**Hand-over after the visit to the university vision lab and its reseller**

They want a motorised desktop pan and tilt turret, sold as a kit, to aim cameras, range sensors and pointers in teaching and tracking work. The present rigs are too slow and lose their position at every restart. The reseller expects to take 300 a year.

What it has to do:
- Pan through 360 degrees in all and tilt through 180, both at 63 rpm (378 degrees a second) unloaded.
- Carry 1.2 kg with its centre up to 65 mm from the tilt axis, standing loose on a table.
- Hold the same 1.2 kg at 100 mm when the feet are screwed down. The lab uses 3.5 mm screws.
- Report both angles in steps no coarser than 0.1 degree, straight after power-up.
- Take a careless 100 N push on the payload mount, from above or from the side, with the feet screwed down.

What it has to fit:
- A 260 mm circle on the bench, and 225 mm of height at any tilt, without payload.
- 700 g at most, without payload and power supply.
- The lab's camera cradles: four M3 screws on a 34 by 54 mm rectangle.
- The lab's 12 V, 5 A supply, which ends in bare leads.
- Commands by serial cable or from a small plug-in radio module.

It lives indoors in a dry room, runs in sessions of an hour or two, and is handled by students. They will take it apart and rebuild it with hand tools.

On our side: we are a small sheet-work shop that sells robot kits. At this volume there will be no moulds or press tools, and one person packs and test-builds every kit at a bench.

The designer's answer:

**What 1.2 kg asks of the axes**

Tilt is the hard axis. With the payload level at 65 mm it needs 1.2 × 9.81 × 0.065 = 0.77 N m, and at 100 mm 1.18 N m. Reaching 378 degrees a second (6.6 rad/s) in 0.1 s adds 1.2 × 0.065² × 66 = 0.33 N m. So I need about 1.2 N m steady and a peak well above that.

A closed bus servo with 6 N m of stall torque gives about a fifth of that steadily, 1.2 N m, and turns at 63 rpm on 12 V. A servo with half that stall torque would hold about 0.6 and fail at 65 mm. The larger one has a 12-bit magnetic encoder on its output: 360 / 4096 = 0.088 degree, with no homing. I use the same servo on both axes and drive each directly.

**Stacking two servos**

The pan servo lies on its back, shaft up. The tilt servo stands on its foot above it, so the two axes cross. Laying the tilt servo down would save height, but its foot reaches 48 mm from the shaft and the payload bracket's back passes at 32.5 mm. The foot would stop the tilt far short of 90 degrees on that side.

The controller could sit beside the pan servo on the base. That would drop the tilt axis from 158.5 to 109 mm, and a bulky camera turned level would sweep low over the board and its plugs. I put the board underneath instead, with a deck on 45 mm posts above it. The plate's top is then at 197.5 mm when level, and its edge rises to 204 mm in mid-tilt.

The payload bracket is held on both sides. On the servo's horn alone, a 100 N push down on the plate's middle would act about 15 mm from the shaft's bearing and put 1.5 N m on it, against about 0.4 lasting. So an idler hub on a 6 × 10 × 3 mm flanged bearing carries the other leg. It floats 0.4 mm each way, and the bracket's width puts no thrust on the servo.

Pan has no such help: its shaft carries the head, and the horn leans on a 25 mm thrust washer. A turntable ring would need a second deck above the servo, roughly 40 g of plate plus posts and ring. I left it out and accepted a shorter bearing life when a payload is kept leaning out. But the lab asks for just such a payload, so the ring must go in; its weight and height have to be worked out, and how the servo's plugs, the cable loop, the driver for the supply terminal and a camera turned level get past the second deck.

**Keeping it upright**

The base is a cross. A full disc of the same reach in 4.5 mm ABS would weigh about 205 g; the cross weighs about 80. The feet are octagons centred 94 mm out, with two rubber bumpers at the rim of each. The tipping edge between neighbouring feet lies (106 + 13.5)/√2 + 4.2 = 89 mm from the centre. Taking the turret at 0.55 kg, it rights itself with 1.75 × 9.81 × 0.089 = 1.5 N m.

A full-speed pan with the payload level at 65 mm throws outward with 1.2 × 6.6² × 0.065 = 3.4 N at 158.5 mm height, 0.54 N m. With the 0.77 from weight that makes 1.3, so it stands. A tilt stop in 0.1 s is tighter. I estimate 1.4 N m as it comes to rest, but more while the payload is still moving fast and leaning out, so a foot may lift for an instant. With a payload on a loose turret, the controller therefore takes 0.5 s to reach or leave full speed. A tilt stop then takes most at its start, with the payload level: 0.77 + 0.54 + 1.2 × 0.065² × 13 = 1.38 N m. With both axes at full speed it would take 0.77 + 2 × 0.54 = 1.85 N m and tip, so the controller must slow combined moves. The ring may lift the head by up to 20 mm. A full-speed pan then takes 0.77 + 3.4 × 0.1785 = 1.38 N m, and a tilt stop 0.07 more, 1.45, which is close to the 1.5. So I test both with the ring in.

The bumpers are 4 mm high, so the 3 mm screw heads under the base clear the table.

**Getting the loads through thin sheet**

Base, deck and payload plate are 4.5 mm ABS, laser cut, which needs no tooling at 300 a year. The fine holes in deck and payload plate are drilled in a jig.

The 100 N push bites at the deck. At the top of the payload plate it acts 0.14 m above the deck, 14 N m. Across bolts 22 mm apart, two to a row, that is 14 / 0.022 / 2 = 320 N each. Under a bare M2.5 head, about 10 mm² of ring, the ABS would see 31 MPa, too near its yield of about 40. An 8 mm washer brings that to 7. Above the deck, a 2 mm aluminium plate lies under the servo's 5 mm spacers for the same reason.

The brackets are 2 mm aluminium 5052-H32, laser cut, drilled in jigs and anodised; the two U-shaped ones are bent first. The side bracket is a shallow U between the pan horn and the tilt servo's foot. Its inside is 34.3 mm for flanges that measure 34, which leaves room for the scatter of two bends.

The hinge bracket is a taller U, 48 mm inside. Only one leg is driven, so torque has to cross the corner into the back. I stiffen the back with a lip along each long edge and bend the lips outside its 28 mm width, so no relief slot cuts into that path. The legs are notched open at the bottom, because the horn's pilot stands 2 mm proud and the bracket has to slide down over it.

Between the bracket's lips and the bare tilt servo the gap would close to 7 mm, and students won't always keep their fingers out. So a cover fills the servo out to a radius of 28 mm about the tilt axis. The lips pass it at least 4 mm off through the whole sweep, and the gap no longer narrows on a finger. The ends of the plate screws, 29 mm from the axis, allow no larger cover. It is two equal halves of 2 mm ABS, 3D-printed by a print service, flat side down. Two screws hold each to a flange of the servo. With screws and nuts the cover weighs about 18 g.

**Twelve volts through one plug**

Each servo draws 1 A at steady torque and 4.1 A at stall. Two stalls would take 8.2 A from a 5 A supply, so the controller must keep the sum of the torque limits at 115% of one stall, 4.7 A. Both servos hang on one plug whose contacts are rated 3 A, and a resettable fuse holds 2.6 A but is sure to trip only at 5, so the controller must also end a lasting stall. The logic is fed ahead of the fuse, and a transistor blocks swapped leads.

The board is 71.1 mm square FR4 with through-hole parts on top, and sits inside the deck posts. The model shows only its bus sockets and jumper headers. One cable rises through a slot in the deck to the pan servo; a second hangs in a free loop to the tilt servo. Pan needs only half a turn each way, so the loop does and a slip ring is unnecessary. I estimate that half a turn takes up 140 mm of its 205.

**Putting it together**

Horns, idler and nuts go on the servos first, then the finger cover on the tilt servo. The head is built up on the deck: bottom bracket, pan servo, side bracket, tilt servo, then the hinge bracket with its plate. The board goes on the base, the deck goes on its posts, and the cables go in last. The supply terminal is tightened through an opening in the deck with a straight driver. To free the tilt servo, ten screws let the hinge bracket lift off and four more release the servo's foot. The screws take hex keys and removable thread locker, kept off the ABS, which it can crack.

**Against the brief**

- Range: 360 and 180 degrees by the geometry; the cable loop at half a turn of pan is to be tested, round the second deck. Neither axis has a hard stop; the limits are set in the servos. With power off, a hand can turn the pan past them and tear the cable, so it needs a stop, still to be drawn.
- Speed: not shown. 63 rpm is the bare servo's at 12 V, with nothing over for cable loss or the ring's drag; to be measured.
- 1.2 kg at 65 mm, loose: as drawn, it stands at rest and in a steady full-speed pan, but not with both axes at full speed. Stops of either axis over 0.5 s, and the life of the pan bearing, are to be tested. Not met for lasting use: that bearing carries nearly twice its lasting load.
- 1.2 kg at 100 mm, screwed down: 1.18 N m against 1.2, with bracket and plate adding about 0.01. To be tested for heat over two hours and for wear of the pan bearing. Not met for lasting use either, at three times that bearing's lasting load. The feet have 4 mm holes for the lab's screws; the user fits 4 mm spacers under the feet.
- Angle steps: met, 0.088 degree against 0.1. Gear backlash, perhaps a third of a degree, comes on top when aiming.
- 100 N push: to be tested. I estimate the deck at up to 0.7 of yield beside its washers and the driven leg at 0.8, but the pan bearing sees far more than its lasting rating, so the test waits for the ring.
- Circle and height: met as drawn, 236 mm against 260 and 204 against 225; the ring may raise the head by up to 20 mm.
- Mass: met as drawn, under 600 g against 700; the ring, pan stop and missing board parts may take up to 100 g.
- Cradle: met, four 4 mm holes on 34 × 54 mm.
- Supply, serial and radio: the terminal, serial header and radio socket must still be drawn on the board. The commands, the report of the angles and of the tilt servo's faults, the 0.5 s ramp, the slowing of combined moves, and the torque limits that keep the draw within 5 A, rest on controller software still to be written and tested.
- No moulds or press tools: met. The hours one person needs to test-build 300 kits have still to be worked out.
- Rebuilding with hand tools: met as drawn, with hex keys, a straight driver and a 5 mm spanner.

Weak spots as drawn: 1.2 kg leaning out 65 mm loads the pan bearing with 0.77 N m against 0.4 lasting. If the plate jams at full stall, I estimate the hinge bracket's corners a fifth past yield, so they must be strengthened or the tilt torque limited. The finger cover hides the tilt servo's lamp, so the controller has to report that servo's faults. There is no brake, and an unbalanced payload sinks when power goes off; its force on a hand below has to be worked out.

The model that follows still lacks the turntable ring, the pan stop and most of the board's parts. No kit goes out until they are in, and ring and finger cover are tried.

design.py (build123d, millimetres) builds the pieces and their assembly, and ends with product, the parts list, where each made piece names the folder of its shop programs. Its other words: bodies: what moves as one, the first standing still; joins: how the copies of a body hold; joints: a tree, each at 0 in the pose drawn; cables: drawn only; order: each copy with the way it comes from, and how far; show: about six seconds of the product at work; carries: the load of its use; yearly: how many are made in a year; spec: the ratings, loads, sizes and flows of such a product; drives: what moves each axis; tools: tool points with their payload. Part 1 of 2:

FILE: design.py
"""Pan and tilt turret with two MX-64 bus servos on a cross-shaped base."""
import math

from build123d import *


# Fasteners: ISO 4762 heads as (diameter, height, key), ISO 4032 nut, DIN 9021 washer
M25, M25_PITCH, M25_CLEAR = 2.5, 0.45, 2.7
M3, M3_PITCH, M3_CLOSE, M3_CLEAR = 3, 0.5, 3.2, 3.4
HEADS = {M25: (4.5, 2.5, 2), M3: (5.5, 3, 2.5)}
NUT_AF, NUT_H = 5, 2
WASHER_D, WASHER_T = 8, 0.8  # under the deck

# ABS plates
PLATE_T = 4.5
MIDDLE = 90  # the square in the middle of base and deck
ARM_W = 31
SKEW = 45  # deck, board and servos against the arms of the base
FOOT_R, FOOT_AF, FOOT_HOLE = 94, 47, 4
TIE_R, TIE_PITCH, TIE_L, TIE_W = 76, 11, 10, 3.2
LOBE_REACH, LOBE_CLIP = 65, 7.5
SLOT_PITCH, SLOT_L, SLOT_W = 68, 44, 5
SLOT_CORNER, TIE_CORNER = 1.5, 0.8
ACCESS_L, ACCESS_W, ACCESS_CORNER = 9, 7.5, 2  # one slot widens over the supply terminal, for a straight driver
PAYLOAD_W, PAYLOAD_L, PAYLOAD_CLIP = 48, 68, 8.5
PAYLOAD_GRID, PAYLOAD_HOLE, PAYLOAD_CENTRE = (34, 54), 4, 5
PAYLOAD_PCD, PAYLOAD_CLOCK = 17, 22.5

# Posts, spacers and bumpers
POST_PITCH, POST_AF = 80, 5
LONG_POST, SHORT_POST, BOARD_POST = 30, 15, 10
STUD_L, POST_TAP = 6, 8
SPACER_D, SPACER_H = 5, 5
BUMPER_D, BUMPER_TIP, BUMPER_H = 10, 8.4, 4
BUMPER_OUT, BUMPER_PITCH, BUMPER_R = 106, 27, 32  # two at the rim of each foot and four under the middle

# Controller board
BOARD, BOARD_T, BOARD_PITCH = 71.1, 1.6, 64.8  # 2.8 inch square
BOARD_TURN = 180
TERMINAL_X, TERMINAL_Y = 23, -30.8
BUS_X, BUS_Y, BUS_PITCH = 29.5, -9.5, 6.1
BUS_YS = [BUS_Y + k * BUS_PITCH for k in (1, 0, -1)]
SUPPLY_HEADER, RESET_HEADER = (25.5, 10), (26.2, 2.2)  # three pins along y, two along x

# 0.1 inch pin headers and their jumpers
HEADER_PITCH, HEADER_PIN, HEADER_HOLE, HEADER_TAIL = 2.54, 0.64, 1, 3
JUMPER_L, JUMPER_W, JUMPER_H, JUMPER_CONTACT = 5, 2.4, 6, HEADER_PIN - 0.02

# Molex SPOX 5267-03 header and 5264-03 plug
PIN_PITCH, PIN_D, PIN_HOLE, PIN_OFFSET, PIN_TAIL = 2.5, 0.7, 0.85, 0.65, 3.4
SOCKET_L, SOCKET_W, SOCKET_H = 9.9, 4.9, 6
SOCKET_WALL, SOCKET_FLOOR, SOCKET_KEY = 0.6, 1.2, 1
PLUG_H, PLUG_GRIP, PLUG_PLAY, CONTACT_D = 7.5, 2.5, 0.1, PIN_D - 0.02
WIRE_D = 1.4

# MX-64 servo: output along +z, foot toward -y
SERVO_W, SERVO_L, SERVO_T = 40.2, 61.1, 41
SERVO_HEAD = 13  # shaft to the near end
SERVO_FOOT = SERVO_L - SERVO_HEAD
CORE_W, CORE_FOOT, HEAD_CORNER, FOOT_CORNER = 29.4, 42.7, 2, 5
MOTOR_D, MOTOR_BULGE = 24, 1.2  # the motor's room swells the foot
COVER_FOOT, COVER_EDGE = 42, 1.5
FLANGE_OVER, FLANGE_T = 34, 2.5
HEAD_CLIP, FOOT_CLIP, FLANGE_CORNER, FLANGE_EDGE = 6.5, 6.5, 2, 0.4
HOLE_PITCH, SIDE_HOLE_X, FIRST_HOLE_Y, FOOT_HOLE_Y = 22, 17.3, 4, -45.3
SIDE_HOLES = [(side * SIDE_HOLE_X, FIRST_HOLE_Y - k * HOLE_PITCH) for k in range(3) for side in (1, -1)]
FOOT_HOLES = [(side * HOLE_PITCH / 2, FOOT_HOLE_Y) for side in (1, -1)]
SIDE_SEATS = [Pos(x, y) * Rot(0, 0, 0 if x > 0 else 180) for x, y in SIDE_HOLES]  # each nut's slot opens along its x
FOOT_SEATS = [Pos(x, y) * Rot(0, 0, -90) for x, y in FOOT_HOLES]
PAN_BOLTS = 4  # the pair of holes next to the foot stays empty
NUT_SLOT, RIB_W, RIB_L, RIB_H, RIB_PAST = NUT_AF + 0.15, 0.8, 5.5, 1.6, 1  # the ribs end RIB_PAST beyond the hole
CATCH_X, CATCH_L, CATCH_THROAT, CATCH_GAP = 2, 4.5, 4.4, 0.3  # at the foot the ribs spring, and close behind the nut
PORT_Y, PORT_L, PORT_Z = -29, 14.4, -6  # the housing that carries each socket
VENT_W, VENT_DEPTH = 1.8, 2
FLANK_VENT_ZS, FLANK_VENTS = (3.7, 7, 10.3), ((-5.5, 3), (0, 5), (5.5, 3))
FOOT_VENT_X, FOOT_VENT_L, FOOT_VENT_ZS = 6, 6.5, (-5.6, -1.6, 2.4, 6.4, 10.4)
SEAM_ZS, SEAM = (11.7, -11.7), 0.3
LAMP_W, LAMP_H, LAMP_Z, LAMP_DEPTH = 2, 3.5, -16, 0.5
CASE_SCREW_X, CASE_SCREW_YS = 10.5, (8.8, -37.8)
CASE_SINK_D, CASE_SINK, CASE_HEAD_D, CASE_HEAD_H = 4.2, 2, 3.6, 1.6
WELL_D, WELL_DEPTH = 13, 3  # room for the horn's hub
SPLINE_D, SPLINE_ROOT, SPLINE_TEETH, SPLINE_PLAY = 8, 7, 24, 0.02
JOURNAL_D, JOURNAL_L, JOURNAL_PLAY = 10, 5, 0.06
SHAFT_TAP, SHAFT_TIP_D, SHAFT_SPLINE_L = 7, 6.8, 4.1

# Robotis HN05-N102 horn set and HN05-I101 idler set: 28 mm faces, eight M2.5 holes on a 22 mm circle
HORN_D, HORN_T, HORN_PCD, HORN_HOLES = 28, 3, 22, 8
HORN_FACE = 24  # from the middle of the servo
PILOT_D, PILOT_H, PILOT_PLAY = 10, 2, 0.2
HUB_D, HUB_H = 12, 3
SPLINE_L, UNDERCUT_D, UNDERCUT_L = 3.8, 8.5, 0.7
INDEX_D, INDEX_R = 1.5, 8
EDGE = 0.3
THRUST_D, THRUST_BORE, THRUST_T = 25, 12.4, HORN_FACE - HORN_T - SERVO_T / 2  # fills the gap, so the horn leans on the case
BEARING_BORE, BEARING_D, BEARING_W = 6, 10, 3  # MF106ZZ
BEARING_FLANGE_D, BEARING_FLANGE_T, INNER_RING_D, OUTER_RING_BORE = 11.2, 0.6, 7.4, 7.6
IDLER_BOSS_H, IDLER_PILOT_D, IDLER_PILOT, IDLER_TAP = 0.5, 6.05, 1.5, 6
FLANGE_SEAT_D, SEAT_D = 11.6, BEARING_D - 0.005
CAP_D, CAP_T, CAP_STEP, CAP_SINK_D, CAP_SINK = 9.6, 1.3, 0.3, 5.9, 0.8
CAP_FIT, IDLER_FLOAT = 0.02, 0.4  # the bearing slides each way on the cap, so the bracket's width puts no thrust on the servo
CAP_L = IDLER_PILOT + BEARING_W + 2 * IDLER_FLOAT

# Brackets
SHEET_T, BEND_R = 2, 2
SIDE_INSIDE = FLANGE_OVER + 0.3  # room for the scatter of two bends; the screws draw the flanges in
SIDE_L, SIDE_HOLE_H, SIDE_RIM = 29, 7.2, 3
SIDE_SHIFT = 7.5  # the second pair of holes lies so much further back, one of them in an ear
SIDE_HOLE_XS = [side * HOLE_PITCH / 2 - shift for side in (1, -1) for shift in (0, SIDE_SHIFT)]
SIDE_CORNER = 2.5
BOTTOM_W, BOTTOM_CLIP = 42, 8
BOTTOM_L, BOTTOM_PAIRS = 44, ((9, 10), (-27, 12))  # the length, and two pairs of tapped holes for screws from under the deck
BOTTOM_X = SERVO_HEAD - BOTTOM_L / 2  # flush with the servo's head
HINGE_W, HINGE_H, HINGE_TOE, HINGE_CORNER = 28, 34.5, 3, 2.5
HINGE_BOLTS = 5
WINDOW_W, WINDOW_CORNER = 15.5, 1.2
WINDOWS = ((13.5, 18.3), (22.8, 28.4))
LEG_HOLE_D, LEG_HOLE_PITCH, LEG_HOLE_H = 2, 16, 20.5
LIP_FILLET, LIP_CORNER = 1, 1.5  # the lips bend outside the back's width, so no relief cuts into the way of the torque
LIP_L, LIP_H = 42, 7
LIP_ROOT = HINGE_W / 2 + LIP_FILLET
WEB_HOLE = PAYLOAD_CENTRE

# Finger cover, two halves round the tilt servo
GUARD_R, GUARD_T, GUARD_LOW, GUARD_GAP = 28, 2, 21, 0.3  # the plate screws end 29 from the tilt axis
GUARD_END = FLANGE_OVER / 2 + GUARD_T

# Heights above the table
BASE_TOP = BUMPER_H + PLATE_T
BOARD_Z = BASE_TOP + BOARD_POST
DECK_Z = BASE_TOP + LONG_POST + SHORT_POST
DECK_TOP = DECK_Z + PLATE_T
SPACER_Z = DECK_TOP + SHEET_T
PAN_Z = SPACER_Z + SPACER_H + FLANGE_OVER / 2
SIDE_Z = PAN_Z + HORN_FACE
TILT_Z = SIDE_Z + SIDE_HOLE_H - FOOT_HOLE_Y
PAYLOAD_Z = TILT_Z + HINGE_H

# Levels along the servo's shaft
CASE_FACE = SERVO_T / 2
FLANGE_BACK = FLANGE_OVER / 2 - FLANGE_T
HUB_END = HORN_FACE - HORN_T - HUB_H
SHAFT_END = HUB_END + SPLINE_L + UNDERCUT_L
IDLER_BOSS_TOP = CASE_FACE + IDLER_BOSS_H
BEARING_Z = IDLER_BOSS_TOP + IDLER_FLOAT
CAP_Z = IDLER_BOSS_TOP - IDLER_PILOT + CAP_L

ON_FLOOR = (Align.CENTER, Align.CENTER, Align.MIN)
HANGING = (Align.CENTER, Align.CENTER, Align.MAX)


def circle_points(diameter, count, start=0, span=360):
    """Points at even steps on a bolt circle; over less than a turn, both ends carry one."""
    step = span / (count if span == 360 else count - 1)
    angles = [math.radians(start + k * step) for k in range(count)]
    return [(diameter / 2 * math.cos(a), diameter / 2 * math.sin(a)) for a in angles]


def square_points(pitch):
    return [(x * pitch / 2, y * pitch / 2) for x, y in ((1, 1), (-1, 1), (-1, -1), (1, -1))]


def spline_points(play=0):
    """The serration of the output shaft, smaller by play on the diameter."""
    tips = circle_points(SPLINE_D - play, SPLINE_TEETH)
    roots = circle_points(SPLINE_ROOT - play, SPLINE_TEETH, 180 / SPLINE_TEETH)
    return [point for pair in zip(tips, roots) for point in pair]


HORN_POINTS = circle_points(HORN_PCD, HORN_HOLES)
HINGE_POINTS = circle_points(HORN_PCD, HINGE_BOLTS, span=180)
PAYLOAD_POINTS = circle_points(PAYLOAD_PCD, 4, -PAYLOAD_CLOCK)
DECK_SERVO_POINTS = [(y, -x) for x, y in SIDE_HOLES[:PAN_BOLTS]]
BOTTOM_POINTS = [(x, side * y) for x, y in BOTTOM_PAIRS for side in (1, -1)]
PIN_POINTS = [(k * PIN_PITCH, -PIN_OFFSET) for k in (-1, 0, 1)]
HEADERS = [(Pos(SUPPLY_HEADER) * Rot(0, 0, -90), 3), (Pos(RESET_HEADER), 2)]  # place on the board, pins


def make_base_plate():
    """The middle square lies along x and y, the arms on its diagonals."""
    with BuildPart() as base:
        with BuildSketch():
            Rectangle(MIDDLE, MIDDLE)
            for turn in (SKEW, -SKEW):
                Rectangle(2 * FOOT_R, ARM_W, rotation=turn)
            with PolarLocations(FOOT_R, 4, SKEW):
                RegularPolygon(FOOT_AF / 2, 8, major_radius=False, rotation=22.5)
        extrude(amount=PLATE_T)
        # Slots for the ties that relieve the user's supply and serial leads, in the arms beside the terminal and the radio socket
        with BuildSketch():
            with PolarLocations(TIE_R, 2, SKEW, 180):
                with GridLocations(0, TIE_PITCH, 1, 2):
                    RectangleRounded(TIE_L, TIE_W, TIE_CORNER)
        extrude(amount=PLATE_T, mode=Mode.SUBTRACT)
        with PolarLocations(FOOT_R, 4, SKEW):
            Hole(FOOT_HOLE / 2)
        with Locations(*square_points(POST_PITCH), *square_points(BOARD_PITCH)):
            Hole(M3_CLEAR / 2)
    return base.part


def make_deck():
    with BuildPart() as deck:
        with BuildSketch() as outline:
            for turn in (SKEW, -SKEW):
                Rectangle(2 * LOBE_REACH, ARM_W, rotation=turn)
            chamfer(outline.vertices().sort_by_distance((0, 0, 0))[-8:], LOBE_CLIP)
            Rectangle(MIDDLE, MIDDLE)
            with GridLocations(0, SLOT_PITCH, 1, 2):
                RectangleRounded(SLOT_L, SLOT_W, SLOT_CORNER, mode=Mode.SUBTRACT)
            with Locations((-TERMINAL_X, (SLOT_PITCH + SLOT_W - ACCESS_W) / 2)):
                RectangleRounded(ACCESS_L, ACCESS_W, ACCESS_CORNER, mode=Mode.SUBTRACT)
        extrude(amount=PLATE_T)
        with Locations(*square_points(POST_PITCH)):
            Hole(M3_CLEAR / 2)
        # MX-64 flank holes, and those for the bottom bracket
        with Locations(*DECK_SERVO_POINTS, *BOTTOM_POINTS):
            Hole(M25_CLEAR / 2)
    return deck.part


def make_payload_plate():
    with BuildPart() as plate:
        with BuildSketch() as outline:
            Rectangle(PAYLOAD_W, PAYLOAD_L)
            chamfer(outline.vertices(), PAYLOAD_CLIP)
        extrude(amount=PLATE_T)
        Hole(PAYLOAD_CENTRE / 2)
        with GridLocations(*PAYLOAD_GRID, 2, 2):
            Hole(PAYLOAD_HOLE / 2)
        with Locations(*PAYLOAD_POINTS):
            Hole(M25_CLEAR / 2)
    return plate.part


def make_bottom_bracket():
    """Is screwed to the deck under the pan servo's spacers and spreads their load; the pan axis is z."""
    with BuildPart() as bracket:
        with BuildSketch() as outline:
            with Locations((BOTTOM_X, 0)):
                Rectangle(BOTTOM_L, BOTTOM_W)
            chamfer(outline.vertices(), BOTTOM_CLIP)
        extrude(amount=SHEET_T)
        # MX-64 flank holes
        with Locations(*DECK_SERVO_POINTS):
            Hole(M25_CLEAR / 2)
        with Locations(*BOTTOM_POINTS):
            Hole(M25 / 2)
    return bracket.part


def channel(inside, height):
    """The section of a bent U: its back lies on the x axis and its legs point to +y."""
    outside = inside + 2 * SHEET_T
    with BuildSketch() as section:
        Rectangle(outside, height, align=(Align.CENTER, Align.MIN))
        with Locations((0, SHEET_T)):
            Rectangle(inside, height, align=(Align.CENTER, Align.MIN), mode=Mode.SUBTRACT)
        fillet(section.vertices().group_by(Axis.Y)[1], BEND_R)
        fillet(section.vertices().group_by(Axis.Y)[0], BEND_R + SHEET_T)
    return section.sketch


def side_flange(low):
    """One flange of the side bracket from that height up, with its ear."""
    # The ear's lower edge is level, to stay clear of the bend
    with BuildSketch() as flange:
        with Locations((0, low)):
            Rectangle(SIDE_L, SIDE_HOLE_H + SIDE_RIM - low, align=(Align.CENTER, Align.MIN))
        fillet(flange.vertices().group_by(Axis.Y)[-1].sort_by(Axis.X)[-1], SIDE_CORNER)
        with Locations((min(SIDE_HOLE_XS) / 2, SIDE_HOLE_H)):
            SlotCenterToCenter(-min(SIDE_HOLE_XS), 2 * SIDE_RIM)
    return flange.sketch


def make_side_bracket():
    """Stands on the pan horn at z = 0 and takes the foot of the tilt servo."""
    section, flange = channel(SIDE_INSIDE, SIDE_HOLE_H + SIDE_RIM), side_flange(0)
    with BuildPart() as bracket:
        with BuildSketch(Plane.YZ):
            add(section)
        extrude(amount=SIDE_L, both=True)
        with BuildSketch(Plane.XZ):
            add(flange)
        extrude(amount=SIDE_INSIDE, both=True, mode=Mode.INTERSECT)
        # MX-64 foot holes
        with Locations(Plane.XZ):
            with Locations(*[(x, SIDE_HOLE_H) for x in SIDE_HOLE_XS]):
                Hole(M25_CLEAR / 2)
        # Robotis horn face
        Hole((PILOT_D + PILOT_PLAY) / 2)
        with Locations(*HORN_POINTS):
            Hole(M25_CLEAR / 2)
    return bracket.part


def hinge_leg(height):
    """One leg of the hinge bracket up to that height, with the tilt axis at the origin."""
    notch = PILOT_D + PILOT_PLAY
    with BuildSketch() as leg:
        with Locations((0, -HINGE_TOE)):
            Rectangle(HINGE_W, height + HINGE_TOE, align=(Align.CENTER, Align.MIN))
        with Locations((0, -HINGE_TOE)):
            SlotCenterToCenter(2 * HINGE_TOE, notch, rotation=90, mode=Mode.SUBTRACT)
        fillet(leg.vertices().group_by(Axis.Y)[0], HINGE_CORNER)
        for low, high in WINDOWS:
            with Locations((0, (low + high) / 2)):
                RectangleRounded(WINDOW_W, high - low, WINDOW_CORNER, mode=Mode.SUBTRACT)
        with Locations((LEG_HOLE_PITCH / 2, LEG_HOLE_H), (-LEG_HOLE_PITCH / 2, LEG_HOLE_H)):
            Circle(LEG_HOLE_D / 2, mode=Mode.SUBTRACT)
        # Robotis horn face
        with Locations(*HINGE_POINTS):
            Circle(M25_CLEAR / 2, mode=Mode.SUBTRACT)
    return leg.sketch


def make_hinge_bracket():
    """The tilt axis is y; the back of the bracket is up."""
    legs, leg = channel(2 * HORN_FACE, HINGE_H + HINGE_TOE), hinge_leg(HINGE_H)
    lips = channel(2 * (LIP_ROOT + BEND_R), LIP_H)
    with BuildPart() as bracket:
        with BuildSketch(Plane((0, 0, HINGE_H), x_dir=(0, -1, 0), z_dir=(1, 0, 0))):
            add(legs)
        extrude(amount=HINGE_W / 2, both=True)
        with BuildSketch(Plane.XZ):
            add(leg)
        extrude(amount=HORN_FACE + SHEET_T, both=True, mode=Mode.INTERSECT)
        # Stiffening lips along both edges of the back
        with BuildSketch(Plane((0, 0, HINGE_H), x_dir=(1, 0, 0), z_dir=(0, 1, 0))):
            add(lips)
        extrude(amount=LIP_L / 2, both=True)
        fillet(bracket.edges(Select.LAST).filter_by(Axis.X).group_by(Axis.Z)[0], LIP_CORNER)
        fillet(bracket.edges().filter_by(Axis.Z).group_by(Axis.Z)[-1], LIP_FILLET)
        with Locations(Plane.XY.offset(HINGE_H)):
            Hole(WEB_HOLE / 2, SHEET_T)
            with Locations(*PAYLOAD_POINTS):
                Hole(M25_CLEAR / 2, SHEET_T)
    return bracket.part


def make_finger_cover():
    """One half, in the frame of the tilt servo: its cheek lies on the flange and its wall reaches to the servo's middle."""
    below = (Align.CENTER, Align.MAX, Align.MIN)
    with BuildPart() as cover:
        with Locations((0, 0, GUARD_GAP)):
            Cylinder(GUARD_R, GUARD_END - GUARD_GAP, align=ON_FLOOR)
            Box(SERVO_W + 2 * (GUARD_GAP + GUARD_T), GUARD_LOW, GUARD_END - GUARD_GAP, align=below)
        # Room for the flanges
        Cylinder(GUARD_R - GUARD_T, FLANGE_OVER / 2, align=ON_FLOOR, mode=Mode.SUBTRACT)
        Box(SERVO_W + 2 * GUARD_GAP, GUARD_R, FLANGE_OVER / 2, align=below, mode=Mode.SUBTRACT)
        # The cheek passes over the horn and stands astride the servo's own cover
        with Locations((0, HORN_D / 2 + GUARD_GAP, 0)):
            Box(CORE_W + 2 * GUARD_GAP, 2 * GUARD_R, GUARD_END, align=below, mode=Mode.SUBTRACT)
        with Locations((0, -GUARD_LOW, 0)):
            Box(2 * GUARD_R, GUARD_R, GUARD_END, align=below, mode=Mode.SUBTRACT)
        # MX-64 flank holes
        with Locations(*SIDE_HOLES[:2]):
            Hole(M25_CLEAR / 2)
    return cover.part


def make_horn():
    """The face that takes the bracket is z = 0; the hub points to -z."""
    hub_end = HUB_END - HORN_FACE
    with BuildPart() as horn:
        Cylinder(HORN_D / 2, HORN_T, align=HANGING)
        Cylinder(PILOT_D / 2, PILOT_H, align=ON_FLOOR)
        Cylinder(HUB_D / 2, HORN_T + HUB_H, align=HANGING)
        rims = horn.edges().filter_by(GeomType.CIRCLE)
        chamfer([*rims.group_by(SortBy.RADIUS)[-1], rims.sort_by(Axis.Z)[0], rims.sort_by(Axis.Z)[-1]], EDGE)
        # Spline for the MX-64 output shaft
        with Locations((0, 0, hub_end)):
            Cone(SPLINE_ROOT / 2 + EDGE, SPLINE_ROOT / 2, EDGE, align=ON_FLOOR, mode=Mode.SUBTRACT)
        with BuildSketch(Plane.XY.offset(hub_end)):
            Polygon(*spline_points(), align=None)
        extrude(amount=SPLINE_L, mode=Mode.SUBTRACT)
        with Locations((0, 0, hub_end + SPLINE_L)):
            Cylinder(UNDERCUT_D / 2, UNDERCUT_L, align=ON_FLOOR, mode=Mode.SUBTRACT)
        Hole(M3_CLOSE / 2)
        with Locations(*HORN_POINTS):
            Hole(M25 / 2)
        with Locations((0, -INDEX_R)):
            Hole(INDEX_D / 2)
    return horn.part


def make_thrust_washer():
    with BuildPart() as washer:
        Cylinder(THRUST_D / 2, THRUST_T, align=ON_FLOOR)
        Hole(THRUST_BORE / 2)
    return washer.part


def make_idler_hub():
    """The face that takes the bracket is z = 0; the bearing comes in from -z."""
    shoulder = BEARING_Z + BEARING_FLANGE_T - HORN_FACE
    with BuildPart() as hub:
        Cylinder(HORN_D / 2, HORN_T, align=HANGING)
        chamfer(hub.edges().filter_by(GeomType.CIRCLE), EDGE)
        # MF106ZZ seat, K6; the flange stops against the shoulder
        Hole(SEAT_D / 2)
        with Locations((0, 0, shoulder)):
            Cylinder(FLANGE_SEAT_D / 2, HORN_T, align=HANGING, mode=Mode.SUBTRACT)
            Cone(SEAT_D / 2 + EDGE, SEAT_D / 2, EDGE, align=ON_FLOOR, mode=Mode.SUBTRACT)
        with Locations(*HORN_POINTS):
            Hole(M25 / 2)
    return hub.part


def make_idler_cap():
    """The shoulder that keeps the inner ring on is z = 0; the journal points to -z and bottoms in the servo's case."""
    with BuildPart() as cap:
        # MF106ZZ bore
        Cylinder((BEARING_BORE - CAP_FIT) / 2, CAP_L, align=HANGING)
        Cylinder(INNER_RING_D / 2, CAP_STEP, align=ON_FLOOR)
        with Locations((0, 0, CAP_STEP)):
            Cylinder(CAP_D / 2, CAP_T, align=ON_FLOOR)
        rims = cap.edges().filter_by(GeomType.CIRCLE).sort_by(Axis.Z)
        chamfer([rims[0], rims[-1]], EDGE)
        with Locations((0, 0, CAP_STEP + CAP_T)):
            CounterBoreHole(M3_CLOSE / 2, CAP_SINK_D / 2, CAP_SINK)
    return cap.part


def make_controller_board():
    with BuildPart() as board:
        Box(BOARD, BOARD, BOARD_T, align=ON_FLOOR)
        with Locations(*square_points(BOARD_PITCH)):
            Hole(M3_CLOSE / 2)
        with Locations(*[(BUS_X + x, bus_y + y) for bus_y in BUS_YS for x, y in PIN_POINTS]):
            Hole(PIN_HOLE / 2)
        for place, pins in HEADERS:
            with Locations(place):
                with GridLocations(HEADER_PITCH, 0, pins, 1):
                    Hole(HEADER_HOLE / 2)
    return board.part


def case_outline(foot, bulge=0):
    """The servo's body seen along its shaft, from the head down to that foot."""
    with BuildSketch() as outline:
        with Locations((0, (SERVO_HEAD - foot) / 2)):
            Rectangle(CORE_W, SERVO_HEAD + foot)
        fillet(outline.vertices().group_by(Axis.Y)[0], FOOT_CORNER)
        fillet(outline.vertices().group_by(Axis.Y)[-1], HEAD_CORNER)
        if bulge:
            with Locations((0, MOTOR_D / 2 - foot - bulge)):
                Circle(MOTOR_D / 2)
    return outline.sketch


def make_servo_case():
    """The closed MX-64: motor, 200:1 spur gears, output bearing, encoder and driver are inside."""
    core, cover = case_outline(CORE_FOOT, MOTOR_BULGE), case_outline(COVER_FOOT)
    half = [(SERVO_W / 2 - HEAD_CLIP, SERVO_HEAD), (SERVO_W / 2, SERVO_HEAD - HEAD_CLIP),
            (SERVO_W / 2, FOOT_CLIP - SERVO_FOOT), (SERVO_W / 2 - FOOT_CLIP, -SERVO_FOOT)]
    with BuildPart() as case:
        # Mounting flanges
        with BuildSketch(Plane.XY.offset(FLANGE_BACK), Plane.XY.offset(-FLANGE_OVER / 2)) as flange:
            Polygon(*half[::-1], *[(-x, y) for x, y in half], align=None)
            fillet(flange.vertices(), FLANGE_CORNER)
        extrude(amount=FLANGE_T)
        levels = case.edges().filter_by(Plane.XY).group_by(Axis.Z)
        chamfer(levels[0] + levels[-1], FLANGE_EDGE)
        with Locations(*SIDE_HOLES, *FOOT_HOLES):
            Hole(M25_CLEAR / 2)
        # Middle case, front and rear cover
        extrude(core, FLANGE_BACK, both=True)
        extrude(cover, CASE_FACE, both=True)
        ends = case.faces().sort_by(Axis.Z)
        fillet(ends[0].edges() + ends[-1].edges(), COVER_EDGE)
        with BuildSketch(*[Plane.XY.offset(z) for z in SEAM_ZS]):
            add(core)
            offset(amount=-SEAM, mode=Mode.SUBTRACT)
        extrude(amount=SEAM / 2, both=True, mode=Mode.SUBTRACT)
        # A slot between two ribs keeps the nut behind each hole
        with BuildSketch(Plane.XY.offset(FLANGE_BACK - RIB_H), Plane.XY.offset(-FLANGE_BACK)):
            with Locations(*SIDE_SEATS, *FOOT_SEATS):
                with Locations((RIB_PAST - RIB_L / 2, 0)):
                    Rectangle(RIB_L, NUT_SLOT + 2 * RIB_W)
        extrude(amount=RIB_H)
        with BuildSketch(Plane.XY.offset(FLANGE_BACK - NUT_H - SEAM), Plane.XY.offset(-FLANGE_BACK)):
            with Locations(*SIDE_SEATS, *FOOT_SEATS):
                RegularPolygon(NUT_SLOT / 2, 6, major_radius=False)
                Rectangle(NUT_AF, NUT_SLOT, align=(Align.MIN, Align.CENTER))
        extrude(amount=NUT_H + SEAM, mode=Mode.SUBTRACT)
        # The slots in the foot open downward on the tilt servo: their ribs end in catches and are slit from the flange
        with BuildSketch(Plane.XY.offset(FLANGE_BACK - RIB_H), Plane.XY.offset(-FLANGE_BACK)):
            catch_d = (NUT_SLOT - CATCH_THROAT) / 2 + RIB_W
            with Locations(*FOOT_SEATS):
                with Locations((CATCH_X, 0)):
                    with GridLocations(0, NUT_SLOT + RIB_W, 1, 2):
                        Rectangle(CATCH_X, RIB_W, align=(Align.MAX, Align.CENTER))
                    with GridLocations(0, CATCH_THROAT + catch_d, 1, 2):
                        Circle(catch_d / 2)
        extrude(amount=RIB_H)
        with BuildSketch(Plane.XY.offset(FLANGE_BACK - CATCH_GAP), Plane.XY.offset(-FLANGE_BACK)):
            with Locations(*FOOT_SEATS):
                with Locations((CATCH_X, 0)):
                    Rectangle(2 * CATCH_L, NUT_SLOT + 3 * RIB_W)
        extrude(amount=CATCH_GAP, mode=Mode.SUBTRACT)
        # The housings of the sockets
        with Locations((0, PORT_Y, PORT_Z)):
            Box(SERVO_W, PORT_L, FLANGE_BACK + PORT_Z, align=HANGING)
        # Vents in both flanks and in the foot
        with BuildSketch(Plane.YZ.offset(CORE_W / 2), Plane.YZ.offset(-CORE_W / 2)):
            for y, length in FLANK_VENTS:
                with Locations(*[(PORT_Y + y, z) for z in FLANK_VENT_ZS]):
                    Rectangle(length, VENT_W)
        extrude(amount=VENT_DEPTH, both=True, mode=Mode.SUBTRACT)
        with BuildSketch(Plane.XZ.offset(CORE_FOOT)):
            with Locations(*[(side * FOOT_VENT_X, z) for side in (1, -1) for z in FOOT_VENT_ZS]):
                Rectangle(FOOT_VENT_L, VENT_W)
        extrude(amount=VENT_DEPTH, both=True, mode=Mode.SUBTRACT)
        # Window of the status lamp
        with Locations((0, SERVO_HEAD, LAMP_Z)):
            Box(LAMP_W, 2 * LAMP_DEPTH, LAMP_H, mode=Mode.SUBTRACT)
        # Output side
        with Locations((0, 0, CASE_FACE)):
            CounterBoreHole(JOURNAL_D / 2, WELL_D / 2, WELL_DEPTH, WELL_DEPTH + JOURNAL_L)
        # Idler side, and the heads of the four case screws
        with Locations(Plane.XY.rotated((180, 0, 0)).offset(CASE_FACE)):
            Cylinder(INNER_RING_D / 2, IDLER_BOSS_H, align=ON_FLOOR)
            with Locations((0, 0, IDLER_BOSS_H)):
                CounterBoreHole(M3 / 2, IDLER_PILOT_D / 2, IDLER_PILOT, IDLER_PILOT + IDLER_TAP)
            with Locations(*[(side * CASE_SCREW_X, -y) for side in (1, -1) for y in CASE_SCREW_YS]):
                Hole(CASE_SINK_D / 2, CASE_SINK)
                with Locations((0, 0, -CASE_SINK)):
                    Cylinder(CASE_HEAD_D / 2, CASE_HEAD_H, align=ON_FLOOR)
    return case.part


def make_servo_output():
    floor = CASE_FACE - WELL_DEPTH
    with BuildPart() as shaft:
        with Locations((0, 0, floor)):
            Cylinder((JOURNAL_D - JOURNAL_PLAY) / 2, JOURNAL_L, align=HANGING)
            Cylinder(SHAFT_TIP_D / 2, SHAFT_END - floor, align=ON_FLOOR)
        chamfer(shaft.edges().sort_by(Axis.Z)[-1], EDGE)
        with BuildSketch(Plane.XY.offset(floor)):
            Polygon(*spline_points(SPLINE_PLAY), align=None)
        extrude(amount=SHAFT_SPLINE_L)
        with Locations((0, 0, SHAFT_END)):
            Hole(M3 / 2, SHAFT_TAP)
    return shaft.part


def keyed_outline(inset):
    """The outline of the SPOX header, with its clipped corner, moved in by inset."""
    with BuildSketch() as outline:
        Rectangle(SOCKET_L - 2 * inset, SOCKET_W - 2 * inset)
        chamfer(outline.vertices().group_by(Axis.X)[-1].sort_by(Axis.Y)[0], SOCKET_KEY)
    return outline.sketch


def make_socket(tail=0):
    outside, inside = keyed_outline(0), keyed_outline(SOCKET_WALL)
    with BuildPart() as socket:
        extrude(outside, SOCKET_H)
        with BuildSketch(Plane.XY.offset(SOCKET_FLOOR)):
            add(inside)
        extrude(amount=SOCKET_H, mode=Mode.SUBTRACT)
        with Locations(*[(x, y, -tail) for x, y in PIN_POINTS]):
            Cylinder(PIN_D / 2, tail + SOCKET_H - SOCKET_FLOOR, align=ON_FLOOR)
    return socket.part


def make_bus_plug():
    outline = keyed_outline(SOCKET_WALL + PLUG_PLAY)
    with BuildPart() as plug:
        extrude(outline, PLUG_H)
        chamfer(plug.edges().group_by(Axis.Z)[0], EDGE)
        with Locations((0, 0, PLUG_H)):
            Box(SOCKET_L, SOCKET_W - 2 * SOCKET_WALL, PLUG_GRIP, align=HANGING)
        # The contacts grip the pins
        with Locations(*PIN_POINTS):
            Cylinder(CONTACT_D / 2, SOCKET_H - SOCKET_FLOOR, align=ON_FLOOR, mode=Mode.SUBTRACT)
    return plug.part


def make_header(pins):
    with BuildPart() as header:
        Box(pins * HEADER_PITCH, HEADER_PITCH, HEADER_PITCH, align=ON_FLOOR)
        with Locations((0, 0, -HEADER_TAIL)):
            with GridLocations(HEADER_PITCH, 0, pins, 1):
                Box(HEADER_PIN, HEADER_PIN, HEADER_TAIL + HEADER_PITCH + JUMPER_H, align=ON_FLOOR)
    return header.part


def make_jumper():
    with BuildPart() as jumper:
        Box(JUMPER_L, JUMPER_W, JUMPER_H, align=ON_FLOOR)
        with GridLocations(HEADER_PITCH, 0, 2, 1):
            Box(JUMPER_CONTACT, JUMPER_CONTACT, JUMPER_H, align=ON_FLOOR, mode=Mode.SUBTRACT)
    return jumper.part


def make_bearing_inner_ring():
    with BuildPart() as ring:
        Cylinder(INNER_RING_D / 2, BEARING_W, align=ON_FLOOR)
        Hole(BEARING_BORE / 2)
    return ring.part


def make_bearing_outer_ring():
    with BuildPart() as ring:
        Cylinder(BEARING_D / 2, BEARING_W, align=ON_FLOOR)
        Cylinder(BEARING_FLANGE_D / 2, BEARING_FLANGE_T, align=ON_FLOOR)
        Hole(OUTER_RING_BORE / 2)
    return ring.part


def make_standoff(length, stud=0):
    """Tapped from both ends, or with a stud at the lower one."""
    with BuildPart() as post:
        with BuildSketch():
            RegularPolygon(POST_AF / 2, 6, major_radius=False)
        extrude(amount=length)
        with Locations((0, 0, length)):
            Hole(M3 / 2, POST_TAP)
        if stud:
            Cylinder(M3 / 2, stud, align=HANGING)
        else:
            Hole(M3 / 2, POST_TAP)
    return post.part


def make_spacer():
    with BuildPart() as spacer:
        Cylinder(SPACER_D / 2, SPACER_H, align=ON_FLOOR)
        Hole(M25_CLEAR / 2)
    return spacer.part


def make_washer():
    with BuildPart() as washer:
        Cylinder(WASHER_D / 2, WASHER_T, align=ON_FLOOR)
        Hole(M25_CLEAR / 2)
    return washer.part


def make_bumper():
    with BuildPart() as bumper:
        Cone(BUMPER_TIP / 2, BUMPER_D / 2, BUMPER_H, align=HANGING)
    return bumper.part


def make_screw(d, length):
    head_d, head_h, key = HEADS[d]
    with BuildPart() as screw:
        Cylinder(head_d / 2, head_h, align=ON_FLOOR)
        Cylinder(d / 2, length, align=HANGING)
        rims = screw.edges().filter_by(GeomType.CIRCLE).sort_by(Axis.Z)
        chamfer([rims[0], rims[-1]], d / 10)
        with BuildSketch(Plane.XY.offset(head_h)):
            RegularPolygon(key / 2, 6, major_radius=False)
        extrude(amount=-0.55 * head_h, mode=Mode.SUBTRACT)
    return screw.part


def make_nut():
    with BuildPart() as nut:
        with BuildSketch():
            RegularPolygon(NUT_AF / 2, 6, major_radius=False)
        extrude(amount=NUT_H)
        Hole(M25 / 2)
    return nut.part

# Places. TURRET has x along the pan servo and y along the tilt axis.
TURRET = Rot(0, 0, -SKEW)
FLIP = Rot(180, 0, 0)
PCB = TURRET * Pos(0, 0, BOARD_Z) * Rot(0, 0, BOARD_TURN)
PAN = TURRET * Pos(0, 0, PAN_Z) * Rot(0, 0, -90)
TILT = TURRET * Pos(0, 0, TILT_Z) * Rot(90, 0, 0)
IDLER = TILT * Rot(0, 180, 0)
PORTS = [Pos(side * (CORE_W + SOCKET_W) / 2, PORT_Y, PORT_Z) * Rot(0, 0, side * 90) for side in (1, -1)]
BUS_PLACES = [PCB * Pos(BUS_X, y, BOARD_T) for y in BUS_YS]
PLUG_PLACES = [socket * Pos(0, 0, SOCKET_FLOOR) for socket in (BUS_PLACES[1], PAN * PORTS[0], PAN * PORTS[1], TILT * PORTS[1])]
HEADER_PLACES = [PCB * Pos(0, 0, BOARD_T) * place for place, _ in HEADERS]
JUMPER_PLACES = [HEADER_PLACES[0] * Pos(HEADER_PITCH / 2, 0, HEADER_PITCH), HEADER_PLACES[1] * Pos(0, 0, HEADER_PITCH)]
POSTS = [TURRET * Pos(x, y, 0) for x, y in square_points(POST_PITCH)]
BOARD_POSTS = [TURRET * Pos(x, y, 0) for x, y in square_points(BOARD_PITCH)]
BUMPERS = [Rot(0, 0, turn) * place for turn in range(0, 360, 90)
           for place in (Pos(BUMPER_OUT, BUMPER_PITCH / 2, 0), Pos(BUMPER_OUT, -BUMPER_PITCH / 2, 0), Rot(0, 0, SKEW) * Pos(BUMPER_R, 0, 0))]

if __name__ == "__main__":
    case, output, port, finger_cover = make_servo_case(), make_servo_output(), make_socket(), make_finger_cover()
    horn, thrust_washer, washer, nut, jumper = make_horn(), make_thrust_washer(), make_washer(), make_nut(), make_jumper()
    bumper, spacer, plug, socket = make_bumper(), make_spacer(), make_bus_plug(), make_socket(PIN_TAIL)
    long_post, short_post, board_post = make_standoff(LONG_POST), make_standoff(SHORT_POST, STUD_L), make_standoff(BOARD_POST)
    m25x4, m25x8, m25x10, m25x18 = (make_screw(M25, length) for length in (4, 8, 10, 18))
    m3x6, m3x8, m3x10 = (make_screw(M3, length) for length in (6, 8, 10))
    assembly = Compound(children=[
        TURRET * Pos(0, 0, BUMPER_H) * make_base_plate(),  # Base plate-1
        *[place * Pos(0, 0, BUMPER_H) * bumper for place in BUMPERS],  # Bumper
        *[place * Pos(0, 0, BASE_TOP) * board_post for place in BOARD_POSTS],  # Board standoff
        *[place * Pos(0, 0, BUMPER_H) * FLIP * m3x8 for place in BOARD_POSTS],  # Board post screw
        PCB * make_controller_board(),  # Controller board-1
        *[place * socket for place in BUS_PLACES],  # Bus socket
        HEADER_PLACES[0] * make_header(3),  # Supply header-1
        HEADER_PLACES[1] * make_header(2),  # Reset header-1
        *[place * jumper for place in JUMPER_PLACES],  # Jumper
        *[place * Pos(0, 0, BOARD_Z + BOARD_T) * m3x6 for place in BOARD_POSTS],  # Board screw
        *[place * Pos(0, 0, BASE_TOP) * long_post for place in POSTS],  # Long standoff
        *[place * Pos(0, 0, BASE_TOP + LONG_POST) * short_post for place in POSTS],  # Short standoff
        *[place * Pos(0, 0, BUMPER_H) * FLIP * m3x10 for place in POSTS],  # Post screw
        TURRET * Pos(0, 0, DECK_Z) * make_deck(),  # Deck-1
        *[place * Pos(0, 0, DECK_TOP) * m3x10 for place in POSTS],  # Post screw
        TURRET * Pos(0, 0, DECK_TOP) * make_bottom_bracket(),  # Bottom bracket-1
        *[TURRET * Pos(x, y, SPACER_Z) * spacer for x, y in DECK_SERVO_POINTS],  # Servo spacer
        *[TURRET * Pos(x, y, DECK_Z - WASHER_T) * washer for x, y in DECK_SERVO_POINTS + BOTTOM_POINTS],  # Washer
        *[TURRET * Pos(x, y, DECK_Z - WASHER_T) * FLIP * m25x8 for x, y in BOTTOM_POINTS],  # Deck screw
        *[TURRET * Pos(x, y, DECK_Z - WASHER_T) * FLIP * m25x18 for x, y in DECK_SERVO_POINTS],  # Pan servo screw
        *[servo * case for servo in (PAN, TILT)],  # Servo case
        *[servo * output for servo in (PAN, TILT)],  # Servo output
        *[servo * place * port for servo in (PAN, TILT) for place in PORTS],  # Servo socket
        *[PAN * Pos(0, 0, -FLANGE_BACK) * seat * nut for seat in SIDE_SEATS[:PAN_BOLTS]],  # Nut
        *[side * Pos(0, 0, FLANGE_BACK - NUT_H) * seat * nut for side in (TILT, IDLER) for seat in FOOT_SEATS],  # Nut
        *[servo * Pos(0, 0, CASE_FACE) * thrust_washer for servo in (PAN, TILT)],  # Thrust washer
        *[servo * Pos(0, 0, HORN_FACE) * horn for servo in (PAN, TILT)],  # Horn
        *[servo * Pos(0, 0, HORN_FACE + PILOT_H) * m3x8 for servo in (PAN, TILT)],  # Horn screw
        TURRET * Pos(0, 0, SIDE_Z) * make_side_bracket(),  # Side bracket-1
        *[PAN * Pos(x, y, HORN_FACE + SHEET_T) * m25x4 for x, y in HORN_POINTS],  # Bracket screw
        *[side * Pos(x, y, SIDE_INSIDE / 2 + SHEET_T) * m25x8 for side in (TILT, IDLER) for x, y in FOOT_HOLES],  # Tilt servo screw
        IDLER * Pos(0, 0, BEARING_Z) * make_bearing_inner_ring(),  # Idler bearing inner ring-1
        IDLER * Pos(0, 0, BEARING_Z) * make_bearing_outer_ring(),  # Idler bearing outer ring-1
        IDLER * Pos(0, 0, HORN_FACE) * make_idler_hub(),  # Idler hub-1
        IDLER * Pos(0, 0, CAP_Z) * make_idler_cap(),  # Idler cap-1
        IDLER * Pos(0, 0, CAP_Z + CAP_STEP + CAP_T - CAP_SINK) * m3x10,  # Idler screw-1
        TURRET * Pos(0, 0, TILT_Z) * make_hinge_bracket(),  # Hinge bracket-1
        *[side * Pos(x, y, HORN_FACE + SHEET_T) * m25x4 for side in (TILT, IDLER) for x, y in HINGE_POINTS],  # Bracket screw
        TURRET * Pos(0, 0, PAYLOAD_Z) * make_payload_plate(),  # Payload plate-1
        *[TURRET * Pos(x, y, PAYLOAD_Z + PLATE_T) * m25x10 for x, y in PAYLOAD_POINTS],  # Plate screw
        *[TURRET * Pos(x, y, PAYLOAD_Z - SHEET_T - NUT_H) * Rot(0, 0, 90) * nut for x, y in PAYLOAD_POINTS],  # Nut
        *[side * Pos(0, 0, FLANGE_BACK - NUT_H) * seat * nut for side in (TILT, IDLER) for seat in SIDE_SEATS[:2]],  # Nut
        *[side * finger_cover for side in (TILT, IDLER)],  # Finger cover
        *[side * Pos(x, y, GUARD_END) * m25x8 for side in (TILT, IDLER) for x, y in SIDE_HOLES[:2]],  # Cover screw
        *[place * plug for place in PLUG_PLACES],  # Bus plug
    ])


def copies(name, first, last=None):
    """The names of a piece's copies: 1 to first, or first to last."""
    return [f"{name}-{k}" for k in (range(first, last + 1) if last else range(1, first + 1))]


def way(place, x, y, z):
    """A direction of that place in the frame of the product."""
    return [round(c, 4) for c in ((place * Pos(x, y, z)).position - place.position).normalized()]


def tapped(d, pitch, start, end, x=0, y=0, male=False):
    return {"male": male, "d": d, "pitch": pitch, "from": [x, y, start], "to": [x, y, end]}


def bus_cable(start, route, end):
    """Ground, supply and data, each to the same pin of both plugs. start and end are (body, plug); route has (body, point, step from wire to wire) in TURRET."""
    wires = []
    for k, (x, y) in enumerate(PIN_POINTS, -1):
        points = [(body, (TURRET * Pos(Vector(point) + Vector(across) * k)).position) for body, point, across in route]
        ends = [(body, (plug * Pos(x, y, PLUG_H)).position) for body, plug in (start, end)]
        points = [ends[0], *points, ends[1]]
        headings = [((b - a).normalized() + (c - b).normalized()).normalized() for (_, a), (_, b), (_, c) in zip(points, points[1:], points[2:])]
        headings = [way(start[1], 0, 0, 1), *headings, way(end[1], 0, 0, -1)]
        wires.append({"d": WIRE_D, "finish": "black plastic", "through": [[body, list(point), list(heading)] for (body, point), heading in zip(points, headings)]})
    return wires


# From the board, with a half twist under the deck, and up through its slot to the pan servo
FEED_ROUTE = [("frame", (-32, 11, 35), (-2, 0, 0)), ("frame", (-37, 20, 42), (-1.6, 0, 0)), ("frame", (-28, 25, 48), (0, 2, 0.6)),
              ("frame", (-8, 2, 43.5), (0, 0, 2.4)), ("frame", (13, -27, 44), (-1.8, -1, 0.4)), ("frame", (18.5, -34, 56), (-2, 0, 0)),
              ("frame", (14, -37, 73), (-3, 2, -1.5)), ("frame", (-1, -32, 88), (-2, 1.5, -2)), ("frame", (-20, -23, 93), (1.3, 0, -1.3))]
# From the pan servo in a free loop to the tilt servo
LOOP_ROUTE = [("frame", (-32, 25, 93), (-1.7, -1, 0)), ("frame", (-51, 29, 91), (0, -1.7, 0)), ("frame", (-73, 24, 80), (0.7, -1.5, -0.7)),
              ("frame", (-87, 14, 72), (1, -0.5, -1.4)), ("frame", (-93, 0, 72), (0.5, -0.3, -2)), ("frame", (-89, -14, 78), (0, -1.2, -2.2)),
              ("frame", (-73, -23, 89), (0.5, -1.5, -1.3)), ("pan", (-34, -18, 115), (1.3, -1, -1.3)), ("pan", (-23, -11, 127), (1, 0, -1.7))]

SERVO = "Dynamixel MX-64T bus servo, 12 V 4.1 A, 6 N m, 200:1 gearbox, magnetic encoder"
BEARING = "flanged ball bearing MF106ZZ 6 x 10 x 3"
HORN_THREADS = [tapped(M25, M25_PITCH, 0, -HORN_T, x, y) for x, y in HORN_POINTS]
STEEL, BLACK_STEEL, ANODISED = "stainless steel", "blackened steel", "#1d1d1d anodised"
ABS_FINISH, SOCKET_FINISH = "#2c2c29 plastic", "#e9e2cf plastic"
UP, DOWN = [0, 0, 1], [0, 0, -1]
FRONT, BACK = way(TILT, 0, 0, 1), way(IDLER, 0, 0, 1)
DRIVE = {"rated": 1.2, "peak": 6, "speed": 378, "brake": False}  # steady torque is a fifth of stall; 63 rpm at 12 V
# Standing loose, the turret rights itself with 1.5 N m, against 1.3 from that payload in a full-speed pan and 1.4 in a tilt stop over 0.5 s.
# Further out, the feet are held by 3.5 mm screws through spacers as high as the bumpers, which are the user's.
PAYLOAD_KG = 1.2
# A push on the plate, feet held: the deck reaches 0.6 to 0.7 of yield beside its washers, the driven leg 0.8.
# The hinge bracket's corners reach 0.9 of yield when 6 N m throws the payload, and pass it by a fifth with the plate jammed at full stall.
HAND_N = 100

product = {
    "name": "Pan and tilt turret",
    "yearly": 300,
    "pieces": {
        "Base plate": {"folder": "base_plate", "material": "ABS", "finish": ABS_FINISH},
        "Deck": {"folder": "deck", "material": "ABS", "finish": ABS_FINISH},
        "Payload plate": {"folder": "payload_plate", "material": "ABS", "finish": ABS_FINISH},
        "Bottom bracket": {"folder": "bottom_bracket", "material": "aluminium 5052-H32", "finish": ANODISED},
        "Side bracket": {"folder": "side_bracket", "material": "aluminium 5052-H32", "finish": ANODISED},
        "Hinge bracket": {"folder": "hinge_bracket", "material": "aluminium 5052-H32", "finish": ANODISED},
        "Finger cover": {"folder": "finger_cover", "material": "ABS", "finish": ABS_FINISH},  # 3D-printed
        "Controller board": {"folder": "controller_board", "material": "FR4", "finish": "#1c4f86 plastic"},  # blue solder mask
        "Servo case": {"bought": SERVO, "finish": "#1f1f1f plastic", "grams": 121,
                       "threads": [tapped(M3, M3_PITCH, IDLER_PILOT - IDLER_BOSS_TOP, IDLER_PILOT + IDLER_TAP - IDLER_BOSS_TOP)]},
        "Servo output": {"bought": SERVO, "finish": "steel", "grams": 4.4, "threads": [tapped(M3, M3_PITCH, SHAFT_END, SHAFT_END - SHAFT_TAP)]},
        "Servo socket": {"bought": SERVO, "finish": SOCKET_FINISH, "grams": 0.3},
        # Horn and thrust washer come in the servo's box; hub, bearing and cap are the servo maker's idler set
        "Horn": {"bought": "Robotis HN05-N102 splined horn", "material": "free-cutting steel 11SMnPb30", "finish": "nickel", "threads": HORN_THREADS},
        "Thrust washer": {"bought": "Robotis HN05-N102 thrust washer", "material": "acetal (POM)", "finish": "black plastic"},
        "Idler hub": {"bought": "Robotis HN05-I101 idler hub", "material": "aluminium 7075-T6", "finish": "aluminium", "threads": HORN_THREADS},
        "Idler cap": {"bought": "Robotis HN05-I101 idler cap", "material": "aluminium 7075-T6", "finish": "aluminium"},
        "Bus socket": {"bought": "Molex SPOX 5267-03A header, 3 pins", "finish": SOCKET_FINISH, "grams": 0.3},
        "Bus plug": {"bought": "Molex SPOX 5264-03 plug of a Dynamixel bus cable, 21 AWG", "finish": "black plastic", "material": "PA6", "grams": 0.4},
        "Supply header": {"bought": "pin header 2.54 mm, 3 pins", "finish": "black plastic", "grams": 0.2},
        "Reset header": {"bought": "pin header 2.54 mm, 2 pins", "finish": "black plastic", "grams": 0.1},
        "Jumper": {"bought": "jumper shunt 2.54 mm, 3 A", "finish": "black plastic", "material": "PBT-GF30", "grams": 0.1},
        "Idler bearing inner ring": {"bought": BEARING, "finish": "steel", "grams": 0.3},
        "Idler bearing outer ring": {"bought": BEARING, "finish": "steel", "grams": 0.5},
        "Long standoff": {"bought": "hexagon standoff M3 x 30, female both ends", "material": "aluminium 6061-T6", "finish": ANODISED,
                          "threads": [tapped(M3, M3_PITCH, 0, POST_TAP), tapped(M3, M3_PITCH, LONG_POST, LONG_POST - POST_TAP)]},
        "Short standoff": {"bought": "hexagon standoff M3 x 15, male and female", "material": "aluminium 6061-T6", "finish": ANODISED,
                           "threads": [tapped(M3, M3_PITCH, 0, -STUD_L, male=True), tapped(M3, M3_PITCH, SHORT_POST, SHORT_POST - POST_TAP)]},
        "Board standoff": {"bought": "hexagon standoff M3 x 10, tapped through", "material": "aluminium 6061-T6", "finish": ANODISED,
                           "threads": [tapped(M3, M3_PITCH, BOARD_POST, 0)]},
        "Servo spacer": {"bought": "round spacer 2.7 x 5 x 5", "material": "aluminium 6061-T6", "finish": ANODISED},
        "Bumper": {"bought": "FOOT 10x4", "finish": "black rubber"},
        "Nut": {"bought": "ISO4032 M2.5", "finish": STEEL},
        "Washer": {"bought": "wide washer DIN 9021, 2.7 x 8 x 0.8", "material": "stainless steel 304", "finish": STEEL},
        # The bracket screws are the servo maker's: they engage 2 and end 1 inside horn and hub. The deck screws engage the bottom bracket's 2.
        "Bracket screw": {"bought": "ISO4762 M2.5x4", "finish": STEEL},
        "Tilt servo screw": {"bought": "ISO4762 M2.5x8", "finish": STEEL},
        "Cover screw": {"bought": "ISO4762 M2.5x8", "finish": STEEL},
        "Deck screw": {"bought": "ISO4762 M2.5x8", "finish": STEEL},
        "Plate screw": {"bought": "ISO4762 M2.5x10", "finish": STEEL},
        "Pan servo screw": {"bought": "ISO4762 M2.5x18", "finish": STEEL},
        "Horn screw": {"bought": "ISO4762 M3x8", "finish": STEEL},
        "Idler screw": {"bought": "ISO4762 M3x10", "finish": STEEL},
        "Board screw": {"bought": "ISO4762 M3x6", "finish": BLACK_STEEL},
        "Board post screw": {"bought": "ISO4762 M3x8", "finish": BLACK_STEEL},
        "Post screw": {"bought": "ISO4762 M3x10", "finish": BLACK_STEEL},
    },
    "bodies": {
        "frame": ["Base plate-1"],
        "pan": ["Servo output-1", "Horn-1", "Horn screw-1", "Side bracket-1", *copies("Bracket screw", 8), "Servo case-2", *copies("Servo socket", 3, 4),
                *copies("Nut", 5, 8), *copies("Tilt servo screw", 4), "Thrust washer-2", "Idler bearing inner ring-1", "Idler cap-1", "Idler screw-1", "Bus plug-4",
                *copies("Finger cover", 2), *copies("Cover screw", 4), *copies("Nut", 13, 16)],
        "tilt": ["Servo output-2", "Horn-2", "Horn screw-2", "Idler bearing outer ring-1", "Idler hub-1", "Hinge bracket-1", *copies("Bracket screw", 9, 18),
                 "Payload plate-1", *copies("Plate screw", 4), *copies("Nut", 9, 12)],
    },
    "joins": [
        *[[name, "Base plate-1", "glue"] for name in copies("Bumper", 12)],  # self-adhesive
        *[[name, "Controller board-1", "solder"] for name in (*copies("Bus socket", 3), "Supply header-1", "Reset header-1")],
        *[[plug, socket, "press"] for plug, socket in zip(copies("Bus plug", 4), ("Bus socket-2", "Servo socket-1", "Servo socket-2", "Servo socket-4"))],
        ["Jumper-1", "Supply header-1", "press"],
        ["Jumper-2", "Reset header-1", "press"],
        ["Idler bearing outer ring-1", "Idler hub-1", "press"],
        *[[name, "Servo case-2", "snap"] for name in copies("Nut", 5, 8)],
    ],
    # Neither axis has a stop: the ranges are limits set in the servos. The finger cover fills the gap under the hinge bracket, which would close to 7.
    "joints": [
        {"name": "pan", "type": "hinge", "on": "frame", "moves": "pan", "at": [0, 0, SIDE_Z], "axis": UP, "range": [-180, 180]},
        {"name": "tilt", "type": "hinge", "on": "pan", "moves": "tilt", "at": [0, 0, TILT_Z], "axis": BACK, "range": [-90, 90]},
    ],
    "drives": [
        {"joint": "pan", "by": ["Servo case-1", "Servo output-1"], **DRIVE},
        {"joint": "tilt", "by": ["Servo case-2", "Servo output-2"], **DRIVE},
    ],
    "tools": [{"on": "Payload plate-1", "at": [0, 0, PAYLOAD_Z + PLATE_T], "payload_kg": PAYLOAD_KG}],
    # 12 V rail: external 12 V 5 A unit, at screw terminal J1, which a straight driver reaches through the deck. Q1 blocks swapped leads.
    # Bus rail: from the 12 V rail through resettable fuse F1, which holds 2.6 A and trips at 5 A, to bus sockets J2 to J4 and the motor driver.
    # The logic is fed ahead of F1, so it runs on when the fuse trips.
    # 5 V rail: regulator U3, 0.2 A as it has no heat sink; processor, lamps and headers. The jumper on J14 chooses it or the serial cable.
    # 3.3 V rail: U4, from the 5 V rail; 50 mA to the radio socket.
    # Pan servo, address 1: ground, 12 V and data from J3 by the first cable. Tilt servo, address 2: from the pan servo by the second.
    # Each servo holds its motor's H-bridge, current sensor, thermistor and 12-bit encoder. It takes 1 A at steady torque and 4.1 A at stall.
    # The first cable feeds both: 2 A steady on contacts rated 3 A. The controller keeps the sum of the servos' torque limits at 115% of stall,
    # so one axis at a time has its peak: 4.7 A for the moment of a start, within the supply's 5 A. A lasting overload trips F1.
    # Commands come by serial header J15 or the radio socket. The other headers are the user's. There is no brake, fan or stop button.
    "cables": [
        *bus_cable(("frame", PLUG_PLACES[0]), FEED_ROUTE, ("frame", PLUG_PLACES[1])),
        *bus_cable(("frame", PLUG_PLACES[2]), LOOP_ROUTE, ("pan", PLUG_PLACES[3])),
    ],
